Hi, we need a driverless tow tractor for pulling trolley trains through factories and warehouses. A driver must also be able to stand on it and take over. Its navigation sensors go up on a mast, because customers' reflectors sit on the columns, centred 2.4 m up and half a metre tall. It tows 5,000 kg at 2.2 m/s on dry, level concrete and needs 3,000 N to start the train. One charge has to last an eight-hour shift with about a quarter of the time at full pull. Two-shift sites need one person to swap the battery in ten minutes.

The trolleys' drawbar eyes are 35 to 40 mm in bore, up to 30 mm thick and 274 mm above the floor. The tractor has to let go of them without anyone touching it. Keep it under 1,850 mm long, 1,050 mm wide and 1,300 kg, and it must pass a 2.7 m door. Drivers are up to 1.85 m tall in their shoes and weigh up to 120 kg. They get on and off all day, so no step over 200 mm. It has to pass ISO 3691-4 for driverless trucks.

We'll build 200 a year. Aim for €40,000 works cost each and no more than €200,000 for all tooling. We're a sheet-metal and welding shop with a small machine shop. We have no big press, and our deburring drum takes nothing longer than 300 mm; longer edges are done one piece at a time.

## Design

**What the train asks for**

x runs back from the front, y across and z up from the floor.

- Steady pull: 5,000 kg × 9.81 × 0.02 rolling resistance = 981 N. The tractor, at an estimated 1,050 kg, adds 206 N.
- Start: 3,000 + 206 = 3,206 N at the tyre.
- Energy: about 3,500 W at full pull for a quarter of the shift is 875 W. With empty running and electronics I estimate a mean of 1,200 W, or 9.6 kWh in eight hours.
- Driver: 1,200 N anywhere on the platform.
- Mast: 500 N in any direction at the boom tip, for a snagged curtain or a hand.

**Where the weight has to stand**

Pull needs grip, and polyurethane on dry concrete gives about 0.6. I estimate 700 kg on the front wheel and 350 kg on the rear pair. The hitch is 274 high and the wheelbase 1,317, so a starting pull moves 3,000 × 274 / 1,317 = 624 N from front to rear.

| Choice | Taken | Rejected | Why it loses |
|---|---|---|---|
| Driven wheel | one steered wheel at the nose, grip needed 3,206 / 6,243 = 0.51 | the rear pair | needs 3,206 / 4,058 = 0.79 and spins |
| Battery place | upright across the truck, ahead of the driver | under the platform | 0.143 m³ under 0.347 m² is 410 mm high; the step limit is 200 |
| Battery type | lead-acid, 420 kg | lithium, about 100 kg | costs more, and the nose loses about 240 kg, so the start needs grip of about 0.8 or ballast |
| Traction motor | fixed upright on the steering axis | turning with the wheel | its heavy cables would swing through 200° |
| Mast | two posts behind the driver, boom forward | one post at the nose | stands in the driver's view |

From the front come drive unit, battery, platform, backrest, then rear wheels: 1,652 mm in all.

**Drive and steering in one swivel**

The wheel is 250 × 80. A helical pair (19:84) and a bevel pair (10:39) give 17.24:1, so 2,900 rpm becomes 168 rpm, or 2.2 m/s.

| Axis | Needs | Has |
|---|---|---|
| Drive, steady | 1,187 N × 0.125 m = 148 N m | 155 N m |
| Drive, start | 3,206 N × 0.125 m = 401 N m | 420 N m peak |
| Steering at standstill | 0.6 × 6,867 N × 0.08 m / √8 = 117 N m | 200 N m rated, 400 peak |
| Hitch pin | its own weight and light friction | 400 N |

The bevel pinion and wheel shaft run in tapered roller bearings. A sealed four-point bearing, 130 × 250 × 32, carries the swivel under a 20 mm carrier plate.

The fixed motor has a price. In an emergency stop its 25 N m brake tries to turn the swivel. The steering motor's own brake holds it: 1.3 N m × 40 × 5 = 260 N m.

**Carrying the pull through the chassis**

The pull runs from pin to jaws, 15 mm rear wall, 10 mm side frames, two beams and carrier. The frames are weakest beside the platform, where the low step leaves them 79 mm high. The rear load with a driver, during a start, is 3,434 + 697 + 624 = 4,755 N. All of it on one side gives 4,755 × 417 / (10 × 79² / 6) = 190 MPa, against a yield of 235. The platform's subfloor, which helps, is left out. So is the tail's own weight, which outweighs the longer lever further forward. Floor bumps and fatigue at the welds must still be worked out.

The rear wheels are 140 × 60, each between two plates on a 25 mm pin. With the same 4,755 N on one wheel the pin sees about 30 MPa.

**Letting go of the trolleys**

A 25 mm pin suits the eyes, and the jaws are 38 apart. At 3,000 N it bends to 3,000 × 53 / 4 / 1,519 = 26 MPa. A self-locking screw actuator lifts it 64, which leaves its tip 3 above the gap. Under the 3,000 N starting pull, friction would exceed 400 N, so the truck eases back before releasing. Inductive switches see the pin, and the eye only when it is pushed home and its rim is at least 21 wide round a 40 mm bore, or 26 round a 35 mm one; the rim has to be asked of the buyer.

**Seeing and standing**

The mast puts the navigation laser's window at about 2,360 to 2,410 mm. The posts are 110 × 60 channels of 5 mm. A sideways 500 N at the boom tip loads each by 500 × 1,130 / 610 = 926 N fore or aft, which bends it to 29 MPa above the rear wall's top bolts. The sideways push itself adds at most 250 × 1,380 / 9,100 = 38 MPa. The boom leaves 2,040 mm of headroom.

Two safety scanners hang at the front corners and look out about 110 mm above the floor. A third at the boom tip looks down ahead of the nose.

The platform floats on six rubber mounts, 138 N/mm together. A 50 kg driver at the middle sinks it 3.6 mm, and its switches need 2.5. After 6 mm it lands on two bars.

**What 200 a year allows**

| Pieces | Material | Process |
|---|---|---|
| Chassis, posts, boom, pedestal, control housing | S235 | laser, press brake, welding, powder coat |
| Carrier beams | S235 | sawn flat bar |
| Bumper plate | DD11, 4 mm | laser; two shallow stiffeners pressed, by a subcontractor if the press brake is too weak |
| Hood, lid, back shell | ABS | vacuum forming |
| Hood insert, trays, grip cups, handlebar cover | ABS | injection moulding |
| Handlebar, upper / lower shell | PA6-GF30 / A356 | moulded / investment-cast; the lower takes the driver's pull |
| Hood lugs and tabs | PA12 | powder printing |
| Gear housing | cast iron | sand casting, milling |
| Helical gears, steering pinions, hitch pin | 16MnCr5 | turned, case-hardened; gears hobbed |
| Wheel shaft, ring gear, rear axles | 42CrMo4 | turning; hobbing where toothed |
| Tyres | polyurethane rubber | moulded onto steel |

Vacuum forming keeps large steel moulds out of the tooling budget. Wheel cheeks, uprights and foot guards each use one cut shape on both sides. Small exposed plates fit the deburring drum; frames, guards and bumper plate are over 300 mm and are done singly.

Bought in: motors, brake, bevel pair, bearings, battery, inverters, controllers, scanners, lamps and buttons.

**Cables that stay still**

No cable crosses the steering joint. The power electronics sit on an aluminium plate behind the motor. The rear harness runs under battery and platform, then up inside the posts. The mast scanners' leads are plugged lengths, so the boom is wired on the bench. Handlebar leads hang in a loop by the lid's hinge.

**Assembly and service**

1. Weld and coat the chassis; fit the rear wheels.
2. Build the drive unit on the bench, lower it in and fit six M12 screws. Add the electrical plate.
3. Fit platform, hitch, posts, boom and pedestal.
4. Fit the control housing, hood, and lid with handlebar.
5. Roll in the battery, then fit panels, scanner guards and bumper.

To swap the battery, open the lid, pull the plug, take off a side panel and lift out a lock plate. On rollers it needs about 420 × 9.81 × 0.03 = 124 N. Unsupported, it tips the truck once it is 1,050 × 117 / 420 = 292 mm out, so a roller stand comes with the truck, its rollers 172 above the floor. Its two hooks must drop into the slots in the side frame before the lock plate is lifted. A notice on the plate must say so, and the plate needs a catch that only the hooked stand frees. The stand's own feet then carry the battery. The model shows the slots, not the stand, notice or catch.

**Check against the brief**

| Target | Verdict |
|---|---|
| 5,000 kg at 2.2 m/s | not shown: 155 N m against 148 leaves 5% on an assumed rolling resistance; measure that, and fit a stronger motor if it is higher |
| 3,000 N start | not shown: 420 N m against 401 leaves out the tractor's own breakaway and acceleration, which must be added and may need more peak torque; dust or water may spin the wheel |
| Eight hours | to be tested: 24 V × 500 Ah × 80% = 9.6 kWh, exactly the estimate, with nothing for ageing; work out the duty cycle and enlarge the battery to suit |
| Ten-minute swap | to be tested |
| Reflectors at 2.4 m | met: window at 2,360 to 2,410, reflectors from 2,150 to 2,650 |
| Eyes 35 to 40, 30 thick, at 274; hands-free release | fit met; release to be tested |
| 1,850 × 1,050 mm, 2.7 m door | met: 1,652 × 946 × 2,415 |
| 1,300 kg | estimated 1,050, to be weighed |
| Driver 1.85 m, 120 kg | height met: 2,040 of headroom; floor plate met: 1,200 × 370 / 4 / (200 × 6² / 6) = 93 MPa on 200 mm of its width, yield 235; tipping to be tested |
| Step 200 mm | met: 168 at the highest part of the sill |
| ISO 3691-4 | to be tested; whether the corner scanners reach far enough is still to be checked, and how people behind are guarded when it backs up, with only a trolley scanner there, must be settled |
| €40,000 and €200,000 tooling | not costed, which must be done before release; lead-acid, one drive wheel, folded plate and formed covers serve them |

Weak spots:

- On three wheels, a rear wheel lifts at about 117 / 530 = 0.22 g sideways. A 120 kg driver at the platform's front corner, his weight 1,170 up and 205 outside the line over which the truck tips, brings that down to (10,300 × 117 - 1,200 × 205) / (10,300 × 530 + 1,200 × 1,170) = 0.14 g. An emergency stop without trolleys takes another 3,448 / 11,500 × 350 / 1,317 = 0.08 g. The controller therefore holds bends to 0.04 g, which leaves 0.02 g. At full speed that means a radius of 12.3 m, and a bend of 2.5 m is taken at 1 m/s. Trolleys that push at an angle during the stop are not in this sum, so the limit has to be tested with trolleys on and a driver aboard.
- A sliding wheel loses its course, and the grip under the standing load is 0.6 × 6,867 = 4,120 N. A 35 N m brake would ask for 35 × 17.24 / 0.125 = 4,830 N, so the truck has one of 25 N m: 25 × 17.24 / 0.125 = 3,448 N. A loaded stop takes about 3.2 m, or 6,050 × 2.2² / (2 × 3,448) = 4.2 m if the trolleys roll freely, plus reaction time. The corner scanners must cover the longer one; whether they reach that far is still to be checked.
- The boom scanner's view meets the floor only 0.86 m ahead of the nose. It protects against high obstacles only at low speed. Full-speed routes must be kept clear of overhanging loads; elsewhere the controller holds the truck to 0.3 m/s. Level with the top of the control housing the view is only 0.25 m ahead of it. With an estimated 0.4 s of reaction a loaded stop takes 0.3 × 0.4 + 6,050 × 0.3² / (2 × 3,448) = 0.20 m, which has to be tested. Above 2.1 m the boom can meet a load before the scanner sees it, so every route must be clear at that height. Whether customers can keep routes so has to be asked of the buyer.
- The injection moulds make few parts a year. They are the first place to cut if tooling runs over.

**Tipping and stopping hold up release**

No truck may be released before the bend limit, the loaded stop and the stop from 0.3 m/s are tested, the corner scanners' reach is checked, the guarding behind it is settled, its lock plate has the notice and catch, and its battery stand is on site.

design.py (build123d, millimetres) builds the pieces and their assembly, and ends with product, the parts list, where each made piece names the folder of its shop programs. Its other words: bodies: what moves as one, the first standing still; joins: how the copies of a body hold; joints: a tree, each at 0 in the pose drawn; after: joints that move first; holds_by: the pair that keeps a setting, or hand, or load; stops: copies that meet at the end of a range; couples: gears, screws, belts and cables; followers: pushed along until they touch; rolls: how it runs on the floor; springs: their two ends; cables: drawn only; order: each copy with the way it comes from, and how far; show: about six seconds of the product at work; along: threaded on before the wire is fixed; carries: the load of its use; yearly: how many are made in a year; spec: the ratings, loads, sizes and flows of such a product; drives: what moves each axis; tolerances: datums, sizes and fits that matter, by piece. Part 1 of 6:

FILE: design.py
"""Automated stand-on tow tractor for 5 t. x runs back from the nose, y across (left is -y), z up from the floor."""

import math
from functools import cache

from build123d import *


ADD, CUT, COMMON = Mode.ADD, Mode.SUBTRACT, Mode.INTERSECT
FRONT, REAR, LEFT, RIGHT, UP, DOWN = (-1, 0, 0), (1, 0, 0), (0, -1, 0), (0, 1, 0), (0, 0, 1), (0, 0, -1)
SIDES = (-1, 1)
CLEAR = {3: 3.4, 4: 4.5, 5: 5.5, 6: 6.6, 8: 9, 10: 11, 12: 13.5, 16: 17.5}
CLINCH = {3: 4.2, 4: 5.4, 5: 6.4, 6: 8.7}  # holes for self-clinching nuts
SLEEVE_HOLE = {4: 6.2, 5: 7, 6: 8}
PITCH = {3: 0.5, 4: 0.7, 5: 0.8, 6: 1, 8: 1.25, 10: 1.5, 12: 1.75, 16: 2}
SNUG, TIGHT = 0.015, 0.04  # a seat is so much under a ball bearing (N7) or a tapered roller bearing's cup (P7)
SEAT_R, CUP_R = {d: (d - SNUG) / 2 for d in (47, 52)}, {d: (d - TIGHT) / 2 for d in (55, 68)}
PANEL_HOLE = 22.3  # IEC 60947-5-1 mounting hole for buttons and lamps


def sin(degrees):
    return math.sin(math.radians(degrees))


def cos(degrees):
    return math.cos(math.radians(degrees))


def tan(degrees):
    return math.tan(math.radians(degrees))


def polar(radius, angles, centre=(0, 0)):
    return [(centre[0] + radius * cos(a), centre[1] + radius * sin(a)) for a in angles]


def grid(us, vs):
    return [(u, v) for u in us for v in vs]


def pair(size, middle=0):
    return (middle - size, middle + size)


def about(centre, spots):
    return [(centre[0] + u, centre[1] + v) for u, v in spots]


def both(spots):
    """Each spot on the left and on the right."""
    return [(s * u, v) for s in SIDES for u, v in spots]


def across(spots):
    """Each spot of a plan, and its fellow on the other side."""
    return [(x, s * y) for s in (1, -1) for x, y in spots]


# ---- chassis
HALF, FRAME_T = 395, 10
INNER = HALF - FRAME_T
SKIRT_X, SKIRT_R, SKIRT_TOP, SKIRT_GAP = 80, 40, 436, 175
SKIRT_FALL, SKIRT_KNEE, SKIRT_LOW, SKIRT_SWEEP = 137, 327, 289, 240
KEEL, KEEL_REAR, SILL, SILL_DIP = 55, 80, 168, 151
HOOD_REAR, BAY_FRONT, BAY_REAR, BAY_TOP = 409, 450, 800, 930
PLATFORM_REAR, UPRIGHT_FRONT, UPRIGHT_TOP, TAIL = 1262, 1364, 889, 1488
BULKHEAD_T, BAY_WALL_T, WALL_T = 12, 8, 15
BULKHEAD_X, WALL_X = BAY_FRONT - BULKHEAD_T, TAIL - WALL_T
BAY_FLANGE_X, BAY_FLANGE_Y = 742, 392
BAY_FLOOR, BAY_FLOOR_T = 64, 20
DUCT_Y, DUCT_Z = 320, 124  # the harness's way under battery and platform
DUCT_D, LEAD_D, SMALL_DUCT_D = 28, 22, 20  # holes for cable bushes
WINDOW_Y, WINDOW_Z, WINDOW = (-225, -40, 225), 935, (42, 22, 15)  # cable windows in the front bulkhead
TUBE_SLOT = (12, 22, 10)  # half width, half height, corner radius
BEAM_Y, BEAM_W, BEAM_H = 225, 40, 60
BUMPER_HALF, BUMPER_T, BUMPER_Z = 220, 4, (58, 434)
BUMPER_SCREWS = grid(pair(197), (102, 318))
DENT_Z, DENT_HALF, DENT_DEEP, DENT_R = (187, 305), 165, 6, 27

# ---- corner scanners and their guards
SCANNER_R, SCANNER_BODY, SCANNER_LONG, SCANNER_HEAD = 46, 92, 142, 76
SCANNER_BASE_SCREWS, SCANNER_SIDE_SCREWS = grid(pair(26), (-8,)), grid((-14,), (24, 56))
SCANNER_SOCKET, SCANNER_SOCKET_Z = 58, 47
CORNER_X, CORNER_Y = 56, 419
GUARD_R, GUARD_T, BAND_T, BAND_H, GUARD_Z = 54, 6, 4, 94, 181
GUARD_X, GUARD_Y = CORNER_X - GUARD_R, CORNER_Y + GUARD_R
GUARD_REAR, GUARD_INNER, GUARD_CHEEK, GUARD_KINK = 375, 226, 112, 200
GUARD_SCREW_X, GUARD_SCREW_Y, GUARD_SCREW_Z = 261, 262, pair(15.5, GUARD_Z)
GUARD_CABLE_X = 160
FOOT_Z, FOOT_T = 56, 15

# ---- battery bay
BATTERY_X, BATTERY_L, BATTERY_W, BATTERY_H, BATTERY_Z = 597, 280, 740, 690, 172
DRAIN_D, DRAINS = 30, grid(pair(70, BATTERY_X), (-180, 0, 180))  # drains and air inlets in the bay's floor
ROLLER_D, ROLLER_L, ROLLER_Y, SPINDLE_D = 50, 256, (-265, -90, 90, 265), 12
ROLLER_Z = BATTERY_Z - ROLLER_D / 2
RAIL_T, RAIL_TOP, RAIL_X = 8, 160, pair(134, BATTERY_X)
LOCK_T, LOCK_Y, LOCK_Z = 6, 371, 110
STAND_SLOTS, STAND_SLOT = grid(pair(100, BATTERY_X), (115,)), (6, 15, 3)  # for the hooks of the battery's roller stand: half width, half height, corner radius
PANEL_T, PANEL_Z, PANEL_HALF, PANEL_REAR, PANEL_SCREW_X, PANEL_SCREW_Z = 2, 549, 379, 762, 753, (-268, 0, 268)
PANEL_PIN_Y, GUIDE_Z, GUIDE_HALF, GUIDE_T, STRIP_T = 378, (230, 700), 355, 10, 5
PANEL_PINS, HARNESS_CLIPS = both(grid((PANEL_PIN_Y,), pair(PANEL_SCREW_Z[2], PANEL_Z))), both([(DUCT_Y, 400)])
LID_FRONT, LID_Z, LID_TOP, LID_LEAN, SHELL_T = 412, 934, 1010, 16, 3
LID_SEAT = LID_TOP - SHELL_T
CORNER_R, BOSS_R = SHELL_T / 2, SHELL_T / 4  # in the mouldings' inside corners, and at the roots of their bosses
POST_PINS, TILLER_DUCT = grid((748,), pair(45)), (748, 16)
LID_SCREWS = grid((535,), pair(45)) + grid((POST_PINS[0][0],), pair(105))
BRIDGE_T, BRIDGE_HALF, BRIDGE_NOSE = 8, 130, (BULKHEAD_X - 8, 60)  # the lid's steel frame, which carries the handlebar
LID_AXIS, LID_SWING, HINGE_Y, HINGE_HALF, HINGE_R, LEAF_T = (BAY_REAR - BAY_WALL_T / 2, BAY_TOP - 8), 90, 90, 35, 8, 6
HINGE_SCREWS, LEAF_SCREWS = grid(pair(20), (-32,)), grid(pair(20), (36,))  # from the hinge's middle
LATCH_AT, LATCH_D, LATCH_TURN, CAM_REACH, CAM_Z = (BAY_FRONT + 28, 0), 36, 90, 38, (-27, -23)
LID_VENTS, VENT_D, LID_HOOK = both(grid(range(150, 349, 22), (985,))), 16, (-160, 905)
PLUG_Y, PLUG_SIZE = 95, (70, 80, 40)  # its parting line, and the size of each half
PLUG_SCREWS = grid((PLUG_Y - 35,), pair(22, WINDOW_Z))

# ---- hood: height, front at the middle, half width at the rear, corner radius
HOOD_LOWER = [(200, 71, 395, 55), (440, 78, 395, 55), (660, 101, 394, 60), (890, 140, 392, 65)]
HOOD_UPPER = [HOOD_LOWER[-1], (950, 188, 378, 75), (1012, 282, 346, 70)]
HOOD_TOP, HOOD_CROWN, HOOD_DRAFT, HOOD_GAP = 1008, 14, 1.5, 2
HOOD_EDGE = [(SKIRT_X - 20, SKIRT_TOP + HOOD_GAP), (SKIRT_FALL, SKIRT_TOP + HOOD_GAP), (SKIRT_KNEE, SKIRT_LOW + HOOD_GAP, SKIRT_SWEEP), (HOOD_REAR + 20, SKIRT_LOW + HOOD_GAP)]
CREASE_H, CREASE_TUCK = 27, 4  # under a crease so far above its lower edge, the hood tucks in
HOOD_NOTCH, HOOD_NOTCH_Y = [(HOOD_REAR + 20, 916), (HOOD_REAR + 20, 1030), (285, 1030)], 338
GRIP_X, GRIP_Z, GRIP_L, GRIP_H, GRIP_R, GRIP_DEEP, GRIP_T = 315, 734, 114, 34, 5, 18, 2.5
POCKET_X, POCKET_HALF, POCKET_R, POCKET_FLOOR, POCKET_BACK = (134, 286), 142, 16, 883, 1030
SHIELD = [(122, 722, 30), (165, 885, 60), (169, 1040)]
SHIELD_T, SHIELD_REAR, GLUE = 3.5, 296, 0.05
SHIELD_RISE, SHIELD_TOP, SHIELD_FACET = 20, 1011, [(108, 116, 722), (141, 161, 885), (122, 130, 885)]  # its panel stands proud, within a bevelled rim
HOOD_SCREW_Y, HOOD_SCREW_Z = 276, 412
TAB_Y, TAB_W, TAB_Z = 270, 30, 977
CATCH_T, CATCH_KNEE, CATCH_LEAN, CATCH_PEG, HOOD_PIVOT = 6, 422, 20, 53, (40, 0, 290)

# ---- platform
SUBFLOOR_Z, SUBFLOOR_T, MOUNT_H, FLOOR_T, MAT_T = 84, 6, 48.5, 6, 6  # the mounts are 50 high before plate and mat lie on them
FLOOR_Z = SUBFLOOR_Z + SUBFLOOR_T + MOUNT_H
FLOOR_X, FLOOR_HALF = (804, 1258), 382
FLOOR_MIDDLE = 1025
MOUNTS = grid([FLOOR_MIDDLE + 142 * k for k in (-1, 0, 1)], pair(361))
STUD_PITCH, STUD_COUNT, STUD_SIZE, STUD_H = (32, 34), (14, 20), 16, 3
FLOOR_SINK, STOP_BAR_X, STOP_BAR_HALF, STOP_BAR_T, TRIM_T = 6, pair(185, FLOOR_MIDDLE), 295, 8, 2  # the plate lands on two bars, 4 above the harness
PRESENCE, PRESENCE_SCREWS, PLUNGER_STROKE = grid(pair(120, FLOOR_MIDDLE), (0,)), grid(pair(24), (0,)), 12  # 50 kg anywhere on the mat press one of the switches 3.3 or more
STRIKER_L, STRIKER_TOP = 12, FLOOR_Z + FLOOR_T - 0.5  # each is set to touch its plunger with nobody aboard
PLUNGER_H = STRIKER_TOP - STRIKER_L - SUBFLOOR_Z - SUBFLOOR_T

# ---- pedestal and backrest
APRON_X, APRON_Z, APRON_LEAN, APRON_T, APRON_R = 1267, 170, 2.6, 2, 18
APRON_SCREW_Y, APRON_SCREW_Z, APRON_HALF, APRON_FLAT = 315, (273, 562), 384, 358
SHELF_Z, SHELF_T, SHELF_SCREWS = 615, 3, grid(pair(180), (510,))
SHELF_DUCT = (WALL_X - 45, 0)  # actuator cable
TOWER_X, TOWER_INNER, TOWER_TOP = (1287, 1435), 258, 940
PEDESTAL_SCREWS = grid((WALL_X + WALL_T / 2,), pair(150))
TRAY_X, TRAY_Y, TRAY_TOP, TRAY_FLOOR = (TOWER_X[0], TOWER_X[1] + APRON_T), (-HALF, 6 - TOWER_INNER), (1025, 1041), TOWER_TOP + 8
TRAY_SCREWS = grid((1390,), (-340, -295))
BACK_X, BACK_T, BACK_HALF, BACK_TOP = 1358, 5, 200, 1280
PAD_Z, PAD_HALF, PAD_FRONT = (920, 1311), (240, 216), (1272, 1300)
PAD_SCREWS, BOARD_T = grid(pair(150), (990, 1230)), 3
SHELL_X, SHELL_LEAN, SHELL_SCREW_Y, SHELL_SCREW_Z = 1432, 4.5, 80, 1140

# ---- mast and boom
POST_Y, POST_W, POST_D, POST_T, POST_Z = 305, 60, 110, 5, (170, 2165)
POST_NECK, POST_STEP = 1548, (549, 623)
POST_INNER, POST_REAR = POST_Y - POST_W, TAIL + POST_D
POST_BOLTS, POST_DUCT = grid((271,), (250, 460, 850)), (269, 400)
COVER_T, COVER_TOP, COVER_SCREW_Y, COVER_SCREW_Z = 3, 2100, 268, (1000, 1535, 2060)
CLIP_X, CLIP_Z, TOP_CLIP_Z = 1521, (967, 1520), 2060
COUPLER_X, COUPLER_HALF = (24, 44), 32  # its two sockets behind the screw
MAST_X, MAST_STOP_Z, MAST_LAMP_Z = 1542, 1324, 2020
STOP_PLATE_SCREWS, MAST_LAMP_SCREWS = grid(pair(26), (46,)), grid((0,), pair(50))
HEAD_BOLTS = grid(pair(30, MAST_X), (1888, 2131))
CHEEK_T, CHEEK_FRONT, CHEEK_LOW, HEAD_REAR, WEB_X = 5, 1378, 1863, 1601, 1394
BOOM_T, BOOM_TIP, BOOM_ROOT, RIDGE_Z, RIDGE_FALL, ROOF_SLOPE = 3, 412, 1335, 2277, 1.4, 16
BELLY_TIP_Z, BELLY_FALL, BELLY_HALF, BELLY_SPREAD = 2216, 1.45, 38, 7.3
YOKE_DUCT = (0, BELLY_TIP_Z + 15)
HATCH, HATCH_HALF = (880, 1090), 95  # along the belly from its tip
HATCH_SCREWS = grid((HATCH[0] - 12, HATCH[1] + 12), pair(60))
NAV_X, NAV_SEAT_Z, NAV_SEAT, NAV_PLATE_D, NAV_PLATE_T, NAV_LIFT = 1480, 2291, (78, 70), 205, 6, 5
NAV_PLATE_Z = NAV_SEAT_Z + NAV_LIFT
NAV_LEVELLERS, NAV_SCREWS, NAV_DUCT = grid(pair(65), pair(42)), grid(pair(36), pair(36)), (0, 28)
SENSOR_AT, SENSOR_TILT, SENSOR_T = (376, 0, 2163), 27, 4

# ---- control housing on its tubes
TUBE_D, TUBE_WALL, TUBE_X, TUBE_Y, TUBE_KNEE, TUBE_FALL, TUBE_R = 25, 2, 244, 356, 1078, 36, 50
TUBE_FOOT_T, TUBE_FOOT_SCREWS = 15, grid((308,), (905, 950))
TUBE_MOUTH = (BULKHEAD_X - TUBE_FOOT_T, TUBE_KNEE - (BULKHEAD_X - TUBE_FOOT_T - TUBE_X) * tan(TUBE_FALL))
TUBE_END = polar(TUBE_D / 2 * tan(TUBE_FALL), [-TUBE_FALL], TUBE_MOUTH)[0]
TUBE_SLOTS = both([(TUBE_Y, TUBE_MOUTH[1] - 20)])
TUBE_FLANGE_T, FLANGE_SCREWS = 6, across([(248, 330), (204, 330), (204, 362)])
BAR_X, BAR_W, BAR_H, BAR_HALF, BAR_WALL = 226, 80, 40, 378, 3
BOX_X, BOX_HALF, BOX_Z, BOX_EAVE, BOX_T, BOX_SLOPE, BOX_ARCH = (92, 298), 355, 1188, 1343, 2, 7.5, 1700
BOX_SCREWS, BOX_DUCTS = grid(pair(20, BAR_X), pair(308)), grid((TUBE_X,), pair(272))
BOX_LID_SCREWS = grid((132, 164), (1322,))
BUTTON_Z, BOX_STOP_X, BOX_LAMP_X, BOX_LAMP_Y, BOX_CLIP_Y = 1259, 184, 262, 300, 245
DISPLAY_Z, DISPLAY_SIZE, DISPLAY_SCREWS = 1264, (196, 90), grid(pair(91), pair(38))
KEY_BUTTONS = grid((-128,), (1240, 1290))
ANTENNA = (140, 270)
SPOT_AT, SPOT_TILT, SPOT_PIVOT, SPOT_LUG, SPOT_ARM = (131, 0, 1062), 24, 58, 20, 35
# name: centre, size
BOX_UNITS = {"Navigation computer": ((205, 0), (130, 190, 62)), "Safety controller": ((205, -195), (130, 110, 80)), "Network switch": ((205, 185), (130, 90, 42))}
EAR = 10

# ---- handlebar, about its pivot at the underside of its plate
TILLER_AT, TILLER_SWING = (580, 0, 1028), 60
ARM_X, ARM_HALF, ARM_T, ARM_DECK, ARM_HUMP, ARM_SKIRT, ARM_DRAFT = (-77, 216), 80, 8, 46, (66, 176, 89), 3, 2
ARM_SCREWS, HOUSING_SCREWS = grid((-60, 26), pair(62)), polar(38, (85, 180, 275))
TILLER_BEARING_Z, HUB_Z, HUB_T, HUB_R = (20, 46), 60, 6, 52
LEVER_R, LEVER_D, SPRING_Z, ANCHOR_X, HOOK_OFF = 40, 8, 32, 195, 4.3
STUD_D, STUD_SPIGOT = 16, 12
DETENT_AT, DETENT_TOP, DETENT_HOLE, BALL_D, BALL_STROKE = (0, 35), HUB_Z - 0.5, 3.6, 4.5, 1.4  # it holds the bar straight ahead with 1 N m
BALL_Z = HUB_Z - math.sqrt(BALL_D ** 2 - DETENT_HOLE ** 2) / 2
STOP_SLOT_W, STOP_SLOT_Z = 20, ARM_T + 12  # the stop stud meets the slot's ends
STOP_SLOT_HALF = TILLER_SWING - 2 * math.degrees(math.asin((STOP_SLOT_W - STUD_D) / 4 / LEVER_R))
NECK_SCREWS, NECK_T, HALL_SCREWS = grid((-34, -19), pair(14)), 8, grid((0,), pair(10))
KNUCKLE, KNUCKLE_R, KNUCKLE_HALF, NECK, HEAD_RISE, HEAD_DRAFT, HEAD_NOSE = (-43, 0, 109), 36, 58, (23, 31), 27, 3, 6
HEAD_ROWS = [(0, 50, 33, 33), (55, 56, 41, 40), (110, 54, 47, 38), (165, 48, 52, 34), (212, 44, 53, 22)]  # along the seam, half width, depth under it, height over it
LOOP, LOOP_D = [(8, 30), (8, 105, 50), (125, 172, 45), (190, 172, 32), (190, 20)], 26
HEAD_SCREWS, WELL_FLOOR = across([(8, 70), (148, 172), (178, 26)]), 3.8
NECK_RIB, NECK_RIB_T = [(-KNUCKLE_R, 24), (24, 24, 10), (70, 62)], 4  # from the neck's side out to the lower shell's walls
ROOT_RIB_T, NOSE_CORNER = 12, [(172, 50), (210, 16), (210, 50)]  # a rib behind each loop's front root and a filled corner behind its rear one
THUMB, THUMB_YAW, THUMB_NECK = (142, 50.7), 6.6, 7
BELLY_W, KEYPAD, KEYPAD_SIZE = -27, (112, 0, 32), (50, 27)

STEER_X, STEER_RANGE = 260, 100
WHEEL_R, WHEEL_HALF, RIM_R, WEB_Y = 125, 40, 102, (-20, -8)
WHEEL_BOLTS = polar(40, range(0, 360, 72))
HELICAL_M, HELIX, MOTOR_TEETH, GEAR_TEETH, OFFSET = 1.5, 15, 19, 84, 80
BEVEL_M, BEVEL_TEETH, CROWN_TEETH, BEVEL_FACE, BEVEL_SHIFT = 3.5, 10, 39, 20, 0.4
STEER_M, RING_TEETH, PINION_TEETH = 3, 90, 18
NOSE_Y, SEAL_Y, INNER_BEARING_Y, CROWN_Y, CASE_Y, AXLE_NUT_Y = 9, 10, 21, (60, 110), 122, 139
BARREL_Y, BARREL_R, CROWN_ROOM, REGISTER_D, SIDE_COVER_T = (46, 54), (80, 93), 71, 146, 10
SIDE_SCREWS, DRAIN = polar(83, range(0, 360, 60)), (0, 58)
CASE_Z, CASE_FLOOR, CASE_R, CASE_WALL, CAST_DRAFT = (254, 308), 262, (46, 86), 16, 1.5
WHEEL_BEARING, COVER_BEARING, PINION_BEARING = (40, 68, 19, 19, 14.5), (30, 55, 17, 17, 13), (25, 52, 16.25, 15, 13)  # d, D, T, B, C of the 32008, 32006 and 30205 (ISO 355)
SHIM_T, LOWER_BEARING_Z, GEAR_Z, RETAINER_T = 1, 201, (272, 294), 5
CONE_BACKS = (LOWER_BEARING_Z + PINION_BEARING[2], CASE_FLOOR - SHIM_T - PINION_BEARING[2])
CONE_FRONTS = (CONE_BACKS[0] - PINION_BEARING[3], CONE_BACKS[1] + PINION_BEARING[3])
HOUSING_NECK, NECK_DRAFT = [(175, 62, (48, 118), (12, 14)), (230, 66, (47, 120), (12, 20)), (CASE_Z[0] + 3, 78, (46, 162), (12, 70))], 3  # height, half length, from and to, corner radii
OIL_WAYS, OIL_WAY_D, LEVEL_Z = grid(pair(41), (OFFSET,)), 9, 285
LEVEL_SEAT_D, LEVEL_SEAT_X = 18, 2 - CASE_R[1]  # a spot face for the level plug's sealing ring (DIN 7603, 10 x 14)
RETAINER_SCREWS = polar(38, range(45, 360, 90), (0, OFFSET))
CASE_SCREWS = polar(78, (-30, 22, 66, 114, 158, 210), (0, OFFSET)) + polar(38, (225, 315))
CASE_DOWELS = both([(50, 11)])
DECK_Z, DECK_R, RING_PILOT, RING_Z = 328, 100, 110, (330, 355)
BREATHER_Z, BREATHER_OFF, BREATHER_TAP = (CASE_Z[1] + DECK_Z) / 2, 5, 12  # in the deck's straight front edge
AIR_WAY_D, AIR_WAY_L, AIR_HOLE_D, AIR_HOLE_AT = 9, 65, 6, 61  # the breather's way opens over the helical wheel's hub, where no oil is thrown
SLEW_Z, SLEW_D, SLEW_H, SLEW_STEP = 360, (130, 190, 250), 28, 4
RING_SCREWS, SLEW_SCREWS = polar(76, range(0, 360, 60)), polar(113, [22.5 + 45 * k for k in range(8)])
CARRIER_Z, CARRIER_T, CARRIER_X = 389, 20, (-164, 172)
CARRIER_TOP = CARRIER_Z + CARRIER_T
CARRIER_BOLTS = grid((-135, -75, 145), pair(BEAM_Y))
MOTOR_PILOT, MOTOR_SCREWS, MOTOR_R, MOTOR_TOP, MOTOR_SHAFT_Z, MOTOR_PIN_Z = 110, polar(98, range(45, 360, 90)), 82, 665, 311, 333
BRAKE_H, BRAKE_SCREWS, ENCODER_SCREWS = 56, polar(64, (0, 120, 240)), grid((0,), pair(36))
PINION_ANGLES = (270, 310)  # steering motor and absolute encoder, a whole number of teeth apart
PINIONS = polar(STEER_M * (RING_TEETH + PINION_TEETH) / 2, PINION_ANGLES)
PINION_Z, PINION_PIN_Z, PINION_PILOT, PINION_BORE = (311, 331, 357), 320, 64, 25
GEARHEAD_NOSE = (62, 360)  # the output bearings reach down through the carrier to the pinion
GEARMOTOR_SCREWS, ABSOLUTE_SCREWS = grid(pair(35), pair(35)), grid(pair(30), pair(30))
PEG_R, PEG_TOP, PEG_HOLE = 152, 378, 15.96  # a press fit for dowel pins of 16
STEER_BUFFERS = polar(PEG_R, pair(STEER_RANGE + 10, 90))  # the peg meets them 2 degrees past the controller's limits

# ---- electrical plate on the front bulkhead: name: centre (y, z), size (across, high, deep)
PLATE_T, PLATE_HALF, PLATE_Z = 6, 365, (470, 880)
PLATE_X = BULKHEAD_X - PLATE_T
PLATE_SCREWS = grid(pair(350), (485, 865))
PLATE_UNITS = {"Traction inverter": ((215, 610), (190, 150, 70)), "Main contactor": ((170, 800), (60, 70, 64)), "Main fuse": ((292, 800), (60, 110, 34)),
               "Steering inverter": ((-215, 560), (150, 100, 50)), "Truck controller": ((-225, 735), (190, 120, 44)), "Converter": ((-20, 815), (110, 70, 40)),
               "Horn": ((-20, 560), (70, 70, 40)), "Fan": ((20, 685), (92, 92, 38)), "Hitch relay": ((-185, 842), (70, 50, 40)), "Mast coupler": ((260, 500), (80, 48, 20))}

# ---- rear wheels
AXLE_X, REAR_R, REAR_HUB_R, REAR_HALF, TRACK = 1577, 70, 58, 30, 700
WING_REAR, WING_LOW, WING_R, ARCH_T, WING_GAP = 1654, 22, 96, 6, 70
AXLE_D, AXLE_L, REAR_BEARING_Y, KEEPER_T, KEEPER_FLAT = 25, 100, 13, 4, 8.5
KEEPER_SCREWS = grid((31,), pair(15))

# ---- hitch, from the rear wall's outer face
HITCH_T, HITCH_HALF, HITCH_Z, JAW_GAP, JAW_REACH, PIN_X = 15, 90, 274, 38, 106, 64
PIN_D, PIN_STROKE, BUSH_D, BUSH_FLANGE = 25, 64, 32, 10  # for a 35 to 40 mm drawbar eye
HITCH_BOLTS = grid(pair(62), pair(58, HITCH_Z))
COLLAR_Z = HITCH_Z + JAW_GAP / 2 + HITCH_T + BUSH_FLANGE
COLLAR_R, SWITCH_GAP = 20, 2
HITCH_SWITCHES = [(HITCH_T - SWITCH_GAP, HITCH_Z), *grid((PIN_X - COLLAR_R - SWITCH_GAP,), (COLLAR_Z + 5, COLLAR_Z + 5 + PIN_STROKE))]  # tip, height: eye, pin down, pin up
ACTUATOR_Z, ACTUATOR_SCREWS, ACTUATOR_DUCT = (420, 630), grid(pair(36), (450, 600)), (0, 655)
HITCH_COVER_Z, HITCH_COVER_SCREWS, HITCH_SKIRT = (362, 690), grid(pair(76), (390, 660)), (29, 312)
TROLLEY_Z, TROLLEY_SCREWS, TROLLEY_DUCT = 140, grid(pair(40), (160,)), (70, 130)
PCB_AT, PCB_SIZE, PCB_T, PCB_SCREWS, PCB_LIFT = (135, 380), (120, 90), 1.6, grid((-54, 0, 54), pair(39)), 10
PCB_PLUGS = {"trunk": (-36, -26), "hitch supply": (52, -17), "platform": (-12, -28), "eye": (12, -28), "pin down": (26, -28), "pin up": (40, -28), "actuator": (48, 2),
             "scanner": (-38, 28), "left stop": (-19, 28), "right stop": (12, 28), "left lamp": (27, 28), "right lamp": (39, 28)}


# ======== features that the pieces share ========
def at(point, up=UP, ahead=None):
    """The place whose origin is point and whose z points along up."""
    return Location(Plane(point, x_dir=ahead or (RIGHT if abs(up[0]) > 0.8 else Vector(REAR) - Vector(up) * up[0]), z_dir=up))


def plane(axis, where):
    """The sketch plane square to an axis: (y, z) on x, (x, z) on y, (x, y) on z."""
    return {"x": Plane.YZ.offset(where), "y": Plane.XZ.offset(-where), "z": Plane.XY.offset(where)}[axis]


def path(points, closed=False):
    """Lines through the points; a third number rounds that corner."""
    spots, edges, corners = [Vector(p[0], p[1]) for p in points], [], []
    for k, p in enumerate(points):
        here = spots[k]
        if len(p) < 3 or not p[2]:
            corners.append((here, None, here))
            continue
        a, b = (spots[k - 1] - here).normalized(), (spots[(k + 1) % len(spots)] - here).normalized()
        half = a.get_angle(b) / 2
        corners.append((here + a * (p[2] / tan(half)), here + (a + b).normalized() * (p[2] / sin(half) - p[2]), here + b * (p[2] / tan(half))))
    for k, (start, middle, end) in enumerate(corners):
        if middle is not None:
            edges.append(Edge.make_three_point_arc(start, middle, end))
        if (closed or k + 1 < len(corners)) and (corners[(k + 1) % len(corners)][0] - end).length > 1e-6:
            edges.append(Edge.make_line(end, corners[(k + 1) % len(corners)][0]))
    return Wire(edges)


def outline(points):
    return Face(path(points, closed=True))


def oblong(us, vs, r=0):
    return [(us[0], vs[0], r), (us[1], vs[0], r), (us[1], vs[1], r), (us[0], vs[1], r)]


def whole(half):
    """An outline from its right half."""
    return [*half, *[(-p[0], *p[1:]) for p in reversed(half) if p[0]]]


def whole_y(half):
    return [*half, *[(p[0], -p[1], *p[2:]) for p in reversed(half) if p[1]]]


def folded(points, t, r=None):
    """The section of a folded strip that lies to the left of the points; r, or a corner's third number, is the inside radius."""
    spots = [Vector(p[0], p[1]) for p in points]
    ways = [(b - a).normalized() for a, b in zip(spots, spots[1:])]
    near, far = [], []
    for k, here in enumerate(spots):
        a, b = ways[max(k - 1, 0)], ways[min(k, len(ways) - 1)]
        other, turn = here + Vector(0, 0, 1).cross(a + b) * (t / (1 + a.dot(b))), a.cross(b).Z
        inside = points[k][2] if len(points[k]) > 2 else r or (t if t < 8 else 1.5 * t)
        radii = (0, 0) if abs(turn) < 1e-9 else (inside + t, inside) if turn > 0 else (inside, inside + t)
        near.append((here.X, here.Y, radii[0]))
        far.append((other.X, other.Y, radii[1]))
    return near + far[::-1]


def hull(a, b):
    """The outline round two circles (centre's v, radius) on the v axis."""
    lean = math.degrees(math.asin((b[1] - a[1]) / (b[0] - a[0])))
    low, high = polar(a[1], (180 + lean, 270, -lean), (0, a[0])), polar(b[1], (-lean, 90, 180 + lean), (0, b[0]))
    return Face(Wire([Edge.make_three_point_arc(*low), Edge.make_line(low[2], high[0]), Edge.make_three_point_arc(*high), Edge.make_line(high[2], low[0])]))


def arc_slot(r, half, width):
    """A slot along an arc about the origin, so many degrees to each side of +u."""
    outer, inner = polar(r + width / 2, (-half, 0, half)), polar(r - width / 2, (half, 0, -half))
    low, high = (polar(width / 2, [s * (half + 90)], polar(r, [s * half])[0])[0] for s in SIDES)
    return Face(Wire([Edge.make_three_point_arc(*arc) for arc in (outer, (outer[2], high, inner[0]), inner, (inner[2], low, outer[0]))]))


def pad(axis, span, shape, mode=ADD):
    """Extrudes an outline between two places on an axis, or along a plane's normal."""
    base = axis.offset(span[0]) if isinstance(axis, Plane) else plane(axis, span[0])
    way = base.z_dir * (-1 if axis == "y" else 1) * math.copysign(1, span[1] - span[0])
    extrude(base * (shape if isinstance(shape, Face) else outline(shape)), abs(span[1] - span[0]), dir=way, mode=mode)


def rounds(axis, span, d, spots=((0, 0),), mode=ADD):
    """Round bosses on the spots, between two places on an axis."""
    base = axis.offset(sum(span) / 2) if isinstance(axis, Plane) else plane(axis, sum(span) / 2)
    with Locations(*[base.location * Pos(u, v) for u, v in spots]):
        Cylinder(d / 2, abs(span[1] - span[0]), mode=mode)


def holes(axis, span, d, spots=((0, 0),)):
    rounds(axis, span, d, spots, CUT)


def block(xs, ys, zs, r=0, mode=ADD):
    pad("z", zs, oblong(sorted(xs), sorted(ys), r), mode)


def chamfered(profile):
    """A lathe profile of (radius, z) with its chamfers, given as a third number, drawn out."""
    out = []
    for k, p in enumerate(profile):
        here = Vector(p[0], p[1])
        ends = [here + (Vector(*profile[i % len(profile)][:2]) - here).normalized() * p[2] for i in (k - 1, k + 1)] if len(p) > 2 else [here]
        out += [(v.X, v.Y) for v in ends]
    return out


def spun(profile, place=Location(), mode=ADD):
    """Revolves a profile of (radius, z) about the z of a place."""
    add(Solid.revolve(Plane.XZ * outline(chamfered(profile)), 360, Axis.Z).moved(place), mode=mode)


def turned(profile):
    with BuildPart() as part:
        spun(profile)
    return part.part


def oblong_profile(inner, outer, span):
    return [p[:2] for p in oblong((inner, outer), span)]


def ring(bore, outside, span, c=0.3):
    return [(bore / 2, span[0], c), (outside / 2, span[0], c), (outside / 2, span[1], c), (bore / 2, span[1], c)]


def tapped(d, depth, places):
    """Blind tapped holes, drilled three pitches deeper, going down the z of each place."""
    core, deep = (d - PITCH[d]) / 2, depth + 3 * PITCH[d]
    for place in places:
        spun([(0, 0), (d / 2, 0), (d / 2, -depth), (core, -depth), (core, -deep), (0, -deep - core * 0.6)], place, CUT)


def flange(base, a, b, t, r, angle, edge):
    """Folds a flange up from the side a to b of a flat on base, which lies to its left; edge is (along, high) from the bend's end."""
    a, b = base.from_local_coords(a), base.from_local_coords(b)
    frame, length, hinge = Plane(a, x_dir=b - a, z_dir=base.z_dir), (b - a).length, Axis((0, 0, t + r), (-1, 0, 0))
    add(Solid.revolve(Plane.XZ * outline(oblong((0, length), (0, t))), angle, hinge).moved(frame.location))
    add(Solid.extrude(outline([(0, 0), *[(s, -h) for s, h in edge], (length, 0)]), (0, 0, t)).rotate(hinge, angle).moved(frame.location))


def faceted(faces, inset=0):
    """The solid inside the given (point, outward normal) planes, each moved in by inset."""
    solid = Solid.make_box(6000, 6000, 6000, Plane((-3000, -3000, -3000)))
    for point, normal in faces:
        solid = solid.split(Plane(point, z_dir=normal).offset(-inset), keep=Keep.BOTTOM)
    return solid


def tub(xs, ys, span, r, draft, inset=0):
    """A rounded pocket that narrows by the draft from its mouth to its floor, with its skin moved in by inset."""
    floor = span[1] + inset * math.copysign(1, span[0] - span[1])
    rim = lambda z, k: plane("z", z) * path(oblong((xs[0] + k, xs[1] - k), (ys[0] + k, ys[1] - k), r - k), closed=True)
    solid = Solid.make_loft([rim(z, inset + abs(z - span[0]) * tan(draft)) for z in (span[0], floor)], ruled=True)
    return solid.fillet(r / 3 - inset, [e for e in solid.edges() if abs(e.center().Z - floor) < 0.01])


def cones(span, d, draft, spots, mode=ADD):
    """Bosses or cored holes that are d across at the first height and widen by the draft toward the second."""
    for u, v in spots:
        spun([(0, span[0]), (d / 2, span[0]), (d / 2 + abs(span[1] - span[0]) * tan(draft), span[1]), (0, span[1])], Pos(u, v), mode)


def inside_corners(piece, least=45):
    """The edges at which two walls meet in a hollow corner that turns by more than so many degrees."""
    walls, corners = {}, []
    for face in piece.faces():
        for edge in face.edges():
            walls.setdefault(edge, []).append(face)
    for edge, faces in walls.items():
        if len(faces) == 2:
            a, b = (face.normal_at(edge @ 0.5) for face in faces)
            if a.get_angle(b) > least and piece.is_inside(edge @ 0.5 + (a - b).normalized() * 0.05):
                corners.append(edge)
    return corners


def boss_roots(piece, spots):
    """The inside corners round the bosses on the spots, without the floors of their holes."""
    return [e for e in inside_corners(piece) if 2.5 < min(math.dist(tuple(e @ 0.5)[:2], spot) for spot in spots) < 7]


def flank(module, teeth, shift, backlash, helix=0):
    """One involute flank of a 20 degree tooth from root to tip, as (radius, half the tooth's angle)."""
    pressure = math.atan(tan(20) / cos(helix))
    pitch = module * teeth / 2 / cos(helix)
    base, root, tip = pitch * math.cos(pressure), pitch - (1.25 - shift) * module, pitch + (1 + shift) * module
    half = (math.pi / 2 + 2 * shift * tan(20)) / teeth - backlash / 2 / pitch + math.tan(pressure) - pressure
    involute = lambda r: math.tan(math.acos(min(base / r, 1))) - math.acos(min(base / r, 1))
    start = max(root, base)
    return [(r, math.degrees(half - involute(r))) for r in ([root] if root < base - 0.05 else []) + [start, (start + tip) / 2, tip]]


def gear(module, teeth, span, backlash, helix=0):
    """A toothed disc about z with a tooth on +x at its lower face."""
    side, edges = flank(module, teeth, 0, backlash, helix), []
    for k in range(teeth):
        rise, fall, after = ([polar(r, [360 * n / teeth + way * a])[0] for r, a in side] for n, way in ((k, -1), (k, 1), (k + 1, -1)))
        edges += [Edge.make_three_point_arc(*rise[-3:]), Edge.make_line(rise[-1], fall[-1]), Edge.make_three_point_arc(*fall[-3:]), Edge.make_line(fall[0], after[0])]
        edges += [Edge.make_line(*f[:2]) for f in (rise, fall) if len(side) > 3]
    face, width = Pos(0, 0, span[0]) * Face(Wire(edges)), span[1] - span[0]
    if not helix:
        return Solid.extrude(face, (0, 0, width))
    return Solid.extrude_linear_with_rotation(face, (0, 0, span[0]), (0, 0, width), math.degrees(2 * width * sin(helix) / module / teeth))


def bevel(teeth, mate, shift, phase):
    """For a bevel gear with its apex at the origin: the corners of its rim (radius, z) and its tooth gaps."""
    cone = math.degrees(math.atan2(teeth, mate))
    reach, back = BEVEL_M * math.hypot(teeth, mate) / 2, BEVEL_M * teeth / 2 / cos(cone)
    small, side = 1 - BEVEL_FACE / reach, flank(BEVEL_M, teeth / cos(cone), shift, 0.3)
    spot = lambda h, k=1: (k * (reach * sin(cone) + h * cos(cone)), k * (reach * cos(cone) - h * sin(cone)))
    tip, root = (1 + shift) * BEVEL_M, (shift - 1.25) * BEVEL_M - 1
    gap = [polar(r, [180 * cos(cone) / teeth - a])[0] for r, a in side]
    gap.append((gap[-1][0] + 2, gap[-1][1]))
    ends = [Wire.make_polygon([(spot(u - back, k)[0], k * v, spot(u - back, k)[1]) for u, v in whole_y(gap)]) for k in (small - 0.08, 1.04)]
    cutter = Solid.make_loft(ends, ruled=True)
    return [spot(root, small), spot(tip, small), spot(tip), spot(root)], [cutter.rotate(Axis.Z, phase + 360 * k / teeth) for k in range(teeth)]


# ======== chassis: a weldment of laser-cut plate ========
def make_left_frame():
    with BuildPart() as part:
        pad("z", (KEEL, SKIRT_TOP), folded([(SKIRT_X, -SKIRT_GAP), (SKIRT_X, -HALF), (TAIL, -HALF)], FRAME_T, SKIRT_R))
        pad("y", (-HALF, 0), [(0, KEEL), (BAY_FRONT, KEEL), (TAIL, KEEL_REAR), (TAIL, SILL), (PLATFORM_REAR, SILL), (PLATFORM_REAR - 82, SILL_DIP, 200), (BAY_REAR + 34, SILL_DIP, 30),
                              (BAY_REAR + 2, SILL), (BAY_FRONT, SILL, 5), (BAY_FRONT, SKIRT_LOW), (SKIRT_KNEE, SKIRT_LOW, SKIRT_SWEEP), (SKIRT_FALL, SKIRT_TOP), (0, SKIRT_TOP)], COMMON)
        nose, side = (SKIRT_X, SKIRT_X + FRAME_T), (-HALF, -INNER)
        holes("x", nose, 10, [p for p in BUMPER_SCREWS if p[0] < 0])
        holes("x", nose, 8, grid((-GUARD_SCREW_Y,), GUARD_SCREW_Z))
        holes("x", nose, CLEAR[6], [(-HOOD_SCREW_Y, HOOD_SCREW_Z)])
        holes("y", side, 8, grid((GUARD_SCREW_X,), GUARD_SCREW_Z))
        holes("y", side, LEAD_D, [(GUARD_CABLE_X, GUARD_Z)])  # scanner cable
        for x, z in STAND_SLOTS:
            pad("y", side, oblong(pair(STAND_SLOT[0], x), pair(STAND_SLOT[1], z), STAND_SLOT[2]), CUT)
    return part.part


def mirrored(piece):
    with BuildPart() as part:
        add(piece)
        mirror(about=Plane.XZ, mode=Mode.REPLACE)
    return part.part


def make_right_frame():
    return mirrored(make_left_frame())


def make_front_bulkhead():
    with BuildPart() as part:
        span = (0, BULKHEAD_T)
        pad("x", span, whole([(INNER, KEEL), (INNER, BAY_TOP + 15), (INNER - 25, LID_SEAT - 1, 12)]))
        pad("x", span, oblong(pair(BRIDGE_NOSE[1] + 1), (LID_SEAT - BRIDGE_T, LID_SEAT)), CUT)  # the lid's frame rests here
        pad("x", span, oblong(pair(32), (LID_SEAT + CAM_Z[1] - BULKHEAD_T, LID_SEAT + CAM_Z[1]), 3), CUT)  # for the latch's cam
        for y in WINDOW_Y:
            pad("x", span, oblong(pair(WINDOW[0], y), pair(WINDOW[1], WINDOW_Z), WINDOW[2]), CUT)
        holes("x", span, DUCT_D, both([(DUCT_Y, DUCT_Z)]))
        for y, z in TUBE_SLOTS:
            pad("x", span, oblong(pair(TUBE_SLOT[0], y), pair(TUBE_SLOT[1], z), TUBE_SLOT[2]), CUT)
        holes("x", span, CLEAR[10], both(TUBE_FOOT_SCREWS))
        holes("x", span, CLEAR[6], both([(TAB_Y, TAB_Z)]))
        holes("x", span, CLEAR[5], HARNESS_CLIPS)
        holes("x", span, 4, PANEL_PINS)
        holes("x", span, 8, PLATE_SCREWS)
        holes("x", span, 6, PLUG_SCREWS)
    return part.part


def make_stile():
    with BuildPart() as part:
        pad("y", pair(FRAME_T / 2), oblong((HOOD_REAR + 1, BULKHEAD_X + 6), (SKIRT_LOW, BAY_TOP)))
    return part.part


def hinged(spots):
    """Spots of one lid hinge, at both of them."""
    return [p for s in SIDES for p in about((s * HINGE_Y, LID_AXIS[1]), spots)]


def make_rear_bulkhead():
    with BuildPart() as part:
        web = (BAY_REAR - BAY_WALL_T, BAY_REAR)
        pad("z", (SILL + 2, BAY_TOP), folded([(BAY_FLANGE_X, -BAY_FLANGE_Y), (BAY_REAR, -BAY_FLANGE_Y), (BAY_REAR, BAY_FLANGE_Y), (BAY_FLANGE_X, BAY_FLANGE_Y)], BAY_WALL_T))
        pad("x", web, whole([(INNER, BAY_FLOOR), (INNER, SILL - 8), (INNER - 20, SILL - 8), (INNER - 20, SILL + 2)]))
        holes("x", web, DUCT_D, both([(DUCT_Y, DUCT_Z)]))
        for s in SIDES:
            block(web, pair(HINGE_HALF + 1, s * HINGE_Y), (LID_AXIS[1] - HINGE_R, BAY_TOP), mode=CUT)
        holes("x", web, CLEAR[6], hinged(HINGE_SCREWS))
        holes("x", web, CLEAR[5], [LID_HOOK])
        holes("y", pair(HALF), 5, grid((PANEL_SCREW_X,), [PANEL_Z + z for z in PANEL_SCREW_Z]))
    return part.part


def make_battery_floor():
    with BuildPart() as part:
        pad("z", (0, BAY_FLOOR_T), oblong((BAY_FRONT, BAY_REAR - BAY_WALL_T), pair(INNER)))
        holes("z", (0, BAY_FLOOR_T), DRAIN_D, DRAINS)
    return part.part


def make_roller_rail():
    with BuildPart() as part:
        span = pair(RAIL_T / 2)
        pad("x", span, oblong(pair(INNER), (BAY_FLOOR + BAY_FLOOR_T, RAIL_TOP)))
        for y in ROLLER_Y:
            pad("x", span, oblong(pair(SPINDLE_D / 2 + 0.25, y), (ROLLER_Z - SPINDLE_D / 2, RAIL_TOP)), CUT)
        for s in SIDES:
            pad("x", span, oblong((s * (LOCK_Y - 0.5), s * (LOCK_Y + LOCK_T + 0.5)), (LOCK_Z, RAIL_TOP)), CUT)
        holes("x", span, DUCT_D, both([(DUCT_Y, DUCT_Z)]))
    return part.part


def apron_x(z, behind=0):
    """The leaning front of the pedestal at a height."""
    return APRON_X + (z - APRON_Z) * tan(APRON_LEAN) + behind / cos(APRON_LEAN)


APRON = Plane((APRON_X, 0, APRON_Z), x_dir=RIGHT, z_dir=(cos(APRON_LEAN), 0, -sin(APRON_LEAN)))
APRON_SCREWS = [grid(pair(APRON_SCREW_Y), (z - APRON_Z,)) for z in APRON_SCREW_Z]
APRON_DUCTS = both([(DUCT_Y, DUCT_Z - APRON_Z + 4)])


def make_subfloor():
    with BuildPart() as part:
        top, span = APRON_SCREW_Z[0] + 25, (SUBFLOOR_Z, SUBFLOOR_Z + SUBFLOOR_T)
        pad("y", pair(APRON_FLAT), folded([(BAY_REAR, SUBFLOOR_Z), (apron_x(SUBFLOOR_Z, APRON_T + SUBFLOOR_T), SUBFLOOR_Z), (apron_x(top, APRON_T + SUBFLOOR_T), top)], SUBFLOOR_T))
        pad("z", span, oblong((BAY_REAR, PLATFORM_REAR - 25), pair(INNER)))
        holes("z", span, 6, MOUNTS)
        holes("z", span, 4, [p for centre in PRESENCE for p in about(centre, PRESENCE_SCREWS)])
        holes(APRON, (0, 10), 6, APRON_SCREWS[0])
        holes(APRON, (0, 10), DUCT_D, APRON_DUCTS)
    return part.part


def make_stop_bar():
    with BuildPart() as part:
        pad("x", pair(STOP_BAR_T / 2), oblong(pair(STOP_BAR_HALF), (SUBFLOOR_Z + SUBFLOOR_T, FLOOR_Z - FLOOR_SINK - TRIM_T)))
    return part.part


def make_tail_floor():
    with BuildPart() as part:
        z = SUBFLOOR_Z + 2 * SUBFLOOR_T
        pad("z", (z, z + FRAME_T), oblong((apron_x(z + FRAME_T, APRON_T + SUBFLOOR_T), WALL_X), pair(INNER)))
    return part.part


def make_rear_wall():
    with BuildPart() as part:
        span = (-WALL_T, 0)
        pad("x", span, oblong(pair(INNER), (KEEL_REAR, UPRIGHT_TOP)))
        holes("x", span, CLEAR[12], both(POST_BOLTS))
        holes("x", span, DUCT_D, both([POST_DUCT]))
        holes("x", span, SMALL_DUCT_D, [ACTUATOR_DUCT, TROLLEY_DUCT])
        holes("x", span, CLEAR[16], HITCH_BOLTS)
        holes("x", span, 12, [(0, z) for _, z in HITCH_SWITCHES])
        holes("x", span, 8, SHELF_SCREWS)
        holes("x", span, 6, ACTUATOR_SCREWS)
        holes("x", span, 5, HITCH_COVER_SCREWS + TROLLEY_SCREWS)
        holes("x", span, 4, [(PCB_AT[0] + v, PCB_AT[1] + u) for u, v in PCB_SCREWS])
        tapped(6, 14, [Pos(x - TAIL, y, UPRIGHT_TOP) for x, y in PEDESTAL_SCREWS])
    return part.part


def make_upright():
    with BuildPart() as part:
        pad("y", pair(FRAME_T / 2), [(UPRIGHT_FRONT, SILL), (TAIL, SILL), (TAIL, UPRIGHT_TOP), (UPRIGHT_FRONT, UPRIGHT_TOP, 4)])
    return part.part


def make_wheel_cheek():
    with BuildPart() as part:
        span = pair(FRAME_T / 2)
        pad("y", span, [(TAIL, SILL), (WING_REAR, SILL, WING_R), (WING_REAR, WING_LOW, 4), (TAIL + 28, WING_LOW, 4), (TAIL + 9, KEEL_REAR), (TAIL, KEEL_REAR)])
        holes("y", span, AXLE_D, [(AXLE_X, REAR_R)])
        holes("y", span, 6, [(AXLE_X + u, REAR_R + v) for u, v in KEEPER_SCREWS])
    return part.part


def make_wheel_arch():
    with BuildPart() as part:
        turn, tail = 56, 12
        corner = WING_REAR - WING_R + WING_R * tan(turn / 2)
        end = polar(WING_R * tan(turn / 2) + tail, [-turn], (corner, SILL))[0]
        pad("y", pair(WING_GAP / 2), folded([end, (corner, SILL), (TAIL, SILL)], ARCH_T, WING_R - ARCH_T))
    return part.part


def make_carrier_beam():
    with BuildPart() as part:
        pad("x", (SKIRT_X + FRAME_T - STEER_X, BULKHEAD_X - STEER_X), oblong(pair(BEAM_W / 2), (-BEAM_H, 0)))
        tapped(12, 24, [Pos(x, 0, 0) for x, y in CARRIER_BOLTS if y > 0])
    return part.part


def make_foot_guard():
    with BuildPart() as part:
        pad("z", pair(FOOT_T / 2), [(BAY_FRONT, HALF), (SKIRT_X, HALF, SKIRT_R + FRAME_T), (SKIRT_X, GUARD_INNER), (SKIRT_X - 26, GUARD_INNER, 10), (GUARD_X, 355, 40),
                                    (GUARD_X, GUARD_Y, GUARD_R), (GUARD_CHEEK + 20, GUARD_Y, 80), (BAY_FRONT, HALF + 16, 8)])
    return part.part

def make_tiller_bridge():
    with BuildPart() as part:
        x, span, (nose, half) = BAY_REAR - BAY_WALL_T, (LID_SEAT - BRIDGE_T, LID_SEAT), BRIDGE_NOSE
        pad("y", pair(BRIDGE_HALF), folded([(x, BAY_TOP + 3), (x, LID_SEAT), (nose, LID_SEAT)], BRIDGE_T))
        pad("z", (BAY_TOP, LID_SEAT), whole_y([(x, BRIDGE_HALF), (x - 80, BRIDGE_HALF, 20), (nose + 100, half, 20), (nose, half, 6)]), COMMON)
        holes("z", span, CLEAR[10], POST_PINS)
        holes("z", span, 6, LID_SCREWS)
        holes("z", span, SMALL_DUCT_D, [TILLER_DUCT])
        holes("z", span, PANEL_HOLE, [LATCH_AT])
        holes("x", (x - BRIDGE_T, x), 6, hinged(LEAF_SCREWS))
    return part.part


# ======== bumper and scanner guards ========
def dent(z, grow):
    """The spindle that presses one lens-shaped stiffener into the bumper plate."""
    r, end = DENT_R + grow, DENT_HALF + 12
    sag = DENT_DEEP * (end / DENT_HALF) ** 2
    side = Wire([Edge.make_three_point_arc((r - sag, -end), (r, 0), (r - sag, end)), *Wire.make_polygon([(r - sag, end), (0, end), (0, -end), (r - sag, -end)], close=False).edges()])
    return Solid.revolve(Face(side), 180, Axis.Y).rotate(Axis.Y, -90).moved(Pos(DENT_DEEP - DENT_R, 0, z))


def bumper_blank():
    with BuildPart() as part:
        pad("x", (0, BUMPER_T), oblong(pair(BUMPER_HALF), BUMPER_Z, 6))
        holes("x", (0, BUMPER_T), CLEAR[10], BUMPER_SCREWS)
    return part.part


def make_bumper_plate():
    with BuildPart() as part:
        add(bumper_blank())
        add([dent(z, BUMPER_T) for z in DENT_Z])
        split(bisect_by=Plane.YZ)
        add([dent(z, 0) for z in DENT_Z], mode=CUT)
    return part.part


GUARD_OUTLINE = [(GUARD_REAR, HALF), (SKIRT_X, HALF, SKIRT_R + FRAME_T), (SKIRT_X, GUARD_INNER), (SKIRT_X - 26, GUARD_INNER, 6), (GUARD_X, 355, 10),
                 (GUARD_X, GUARD_Y, GUARD_R), (GUARD_CHEEK, GUARD_Y, 10), (GUARD_REAR, HALF + 20, 6)]
CORNERS = [at((CORNER_X, s * CORNER_Y, GUARD_Z + BAND_H / 2), DOWN, (-s, -1, 0)) for s in SIDES]


def make_guard_roof():
    with BuildPart() as part:
        pad("z", pair(GUARD_T / 2), GUARD_OUTLINE)
        holes("z", pair(GUARD_T / 2), CLEAR[5], [tuple((CORNERS[1] * Pos(u, v)).position)[:2] for u, v in SCANNER_BASE_SCREWS])
    return part.part


def make_guard_floor():
    with BuildPart() as part:
        pad("z", pair(GUARD_T / 2), GUARD_OUTLINE)
        r = SCANNER_HEAD / 2 + 2
        pad(Plane((CORNER_X, CORNER_Y, 0), x_dir=(1, -1, 0)), pair(GUARD_T / 2), [(100, -r), (100, r), (-r, r, r), (-r, -r, r)], CUT)  # the scanner's head slides in here
    return part.part


def make_guard_band():
    with BuildPart() as part:
        x, y, rows = SKIRT_X - BAND_T, HALF + BAND_T, [z - GUARD_Z for z in GUARD_SCREW_Z]
        pad("z", pair(BAND_H / 2), folded([(GUARD_REAR, y), (GUARD_KINK, y), (GUARD_CHEEK, GUARD_Y), (GUARD_X, GUARD_Y, GUARD_R - BAND_T), (GUARD_X, 355), (x, 322), (x, GUARD_INNER)], BAND_T))
        holes("y", (HALF, y), CLEAR[8], grid((GUARD_SCREW_X,), rows))
        holes("x", (x, SKIRT_X), CLEAR[8], grid((GUARD_SCREW_Y,), rows))
        pad("z", pair(17), [(CORNER_X, CORNER_Y), *polar(2 * GUARD_R, pair(24, 135), (CORNER_X, CORNER_Y))], CUT)  # window for the scanner's display
    return part.part


# ======== battery bay and platform ========
def make_battery_panel():
    with BuildPart() as part:
        x, y = BAY_FRONT + 1, BAY_FLANGE_Y + PANEL_T
        pad("z", pair(PANEL_HALF), folded([(PANEL_REAR, y), (x, y), (x, y - 22)], PANEL_T))
        holes("x", (x, x + PANEL_T), CLEAR[4], grid((PANEL_PIN_Y,), pair(PANEL_SCREW_Z[2])))
        holes("y", (BAY_FLANGE_Y, y), CLEAR[5], grid((PANEL_SCREW_X,), PANEL_SCREW_Z))
    return part.part


def make_battery_strip():
    with BuildPart() as part:  # the battery slides between these and the guides
        pad("x", (0, STRIP_T), oblong(pair(GUIDE_HALF), pair(20), 5))
    return part.part


def make_battery_guide():
    with BuildPart() as part:
        front, back = BATTERY_X + BATTERY_L / 2 + 2, BAY_REAR - BAY_WALL_T
        pad("z", pair(GUIDE_T / 2), whole_y([(front, GUIDE_HALF - 30), (front + 8, GUIDE_HALF), (back, GUIDE_HALF)]))
    return part.part


def make_battery_lock():
    with BuildPart() as part:
        pad("y", pair(LOCK_T / 2), whole([(128, -14, 3), (128, 0), (140, 0), (140, 140, 15)]))
        pad("y", pair(LOCK_T / 2), oblong(pair(50), (95, 123), 12), CUT)  # hand hole
    return part.part
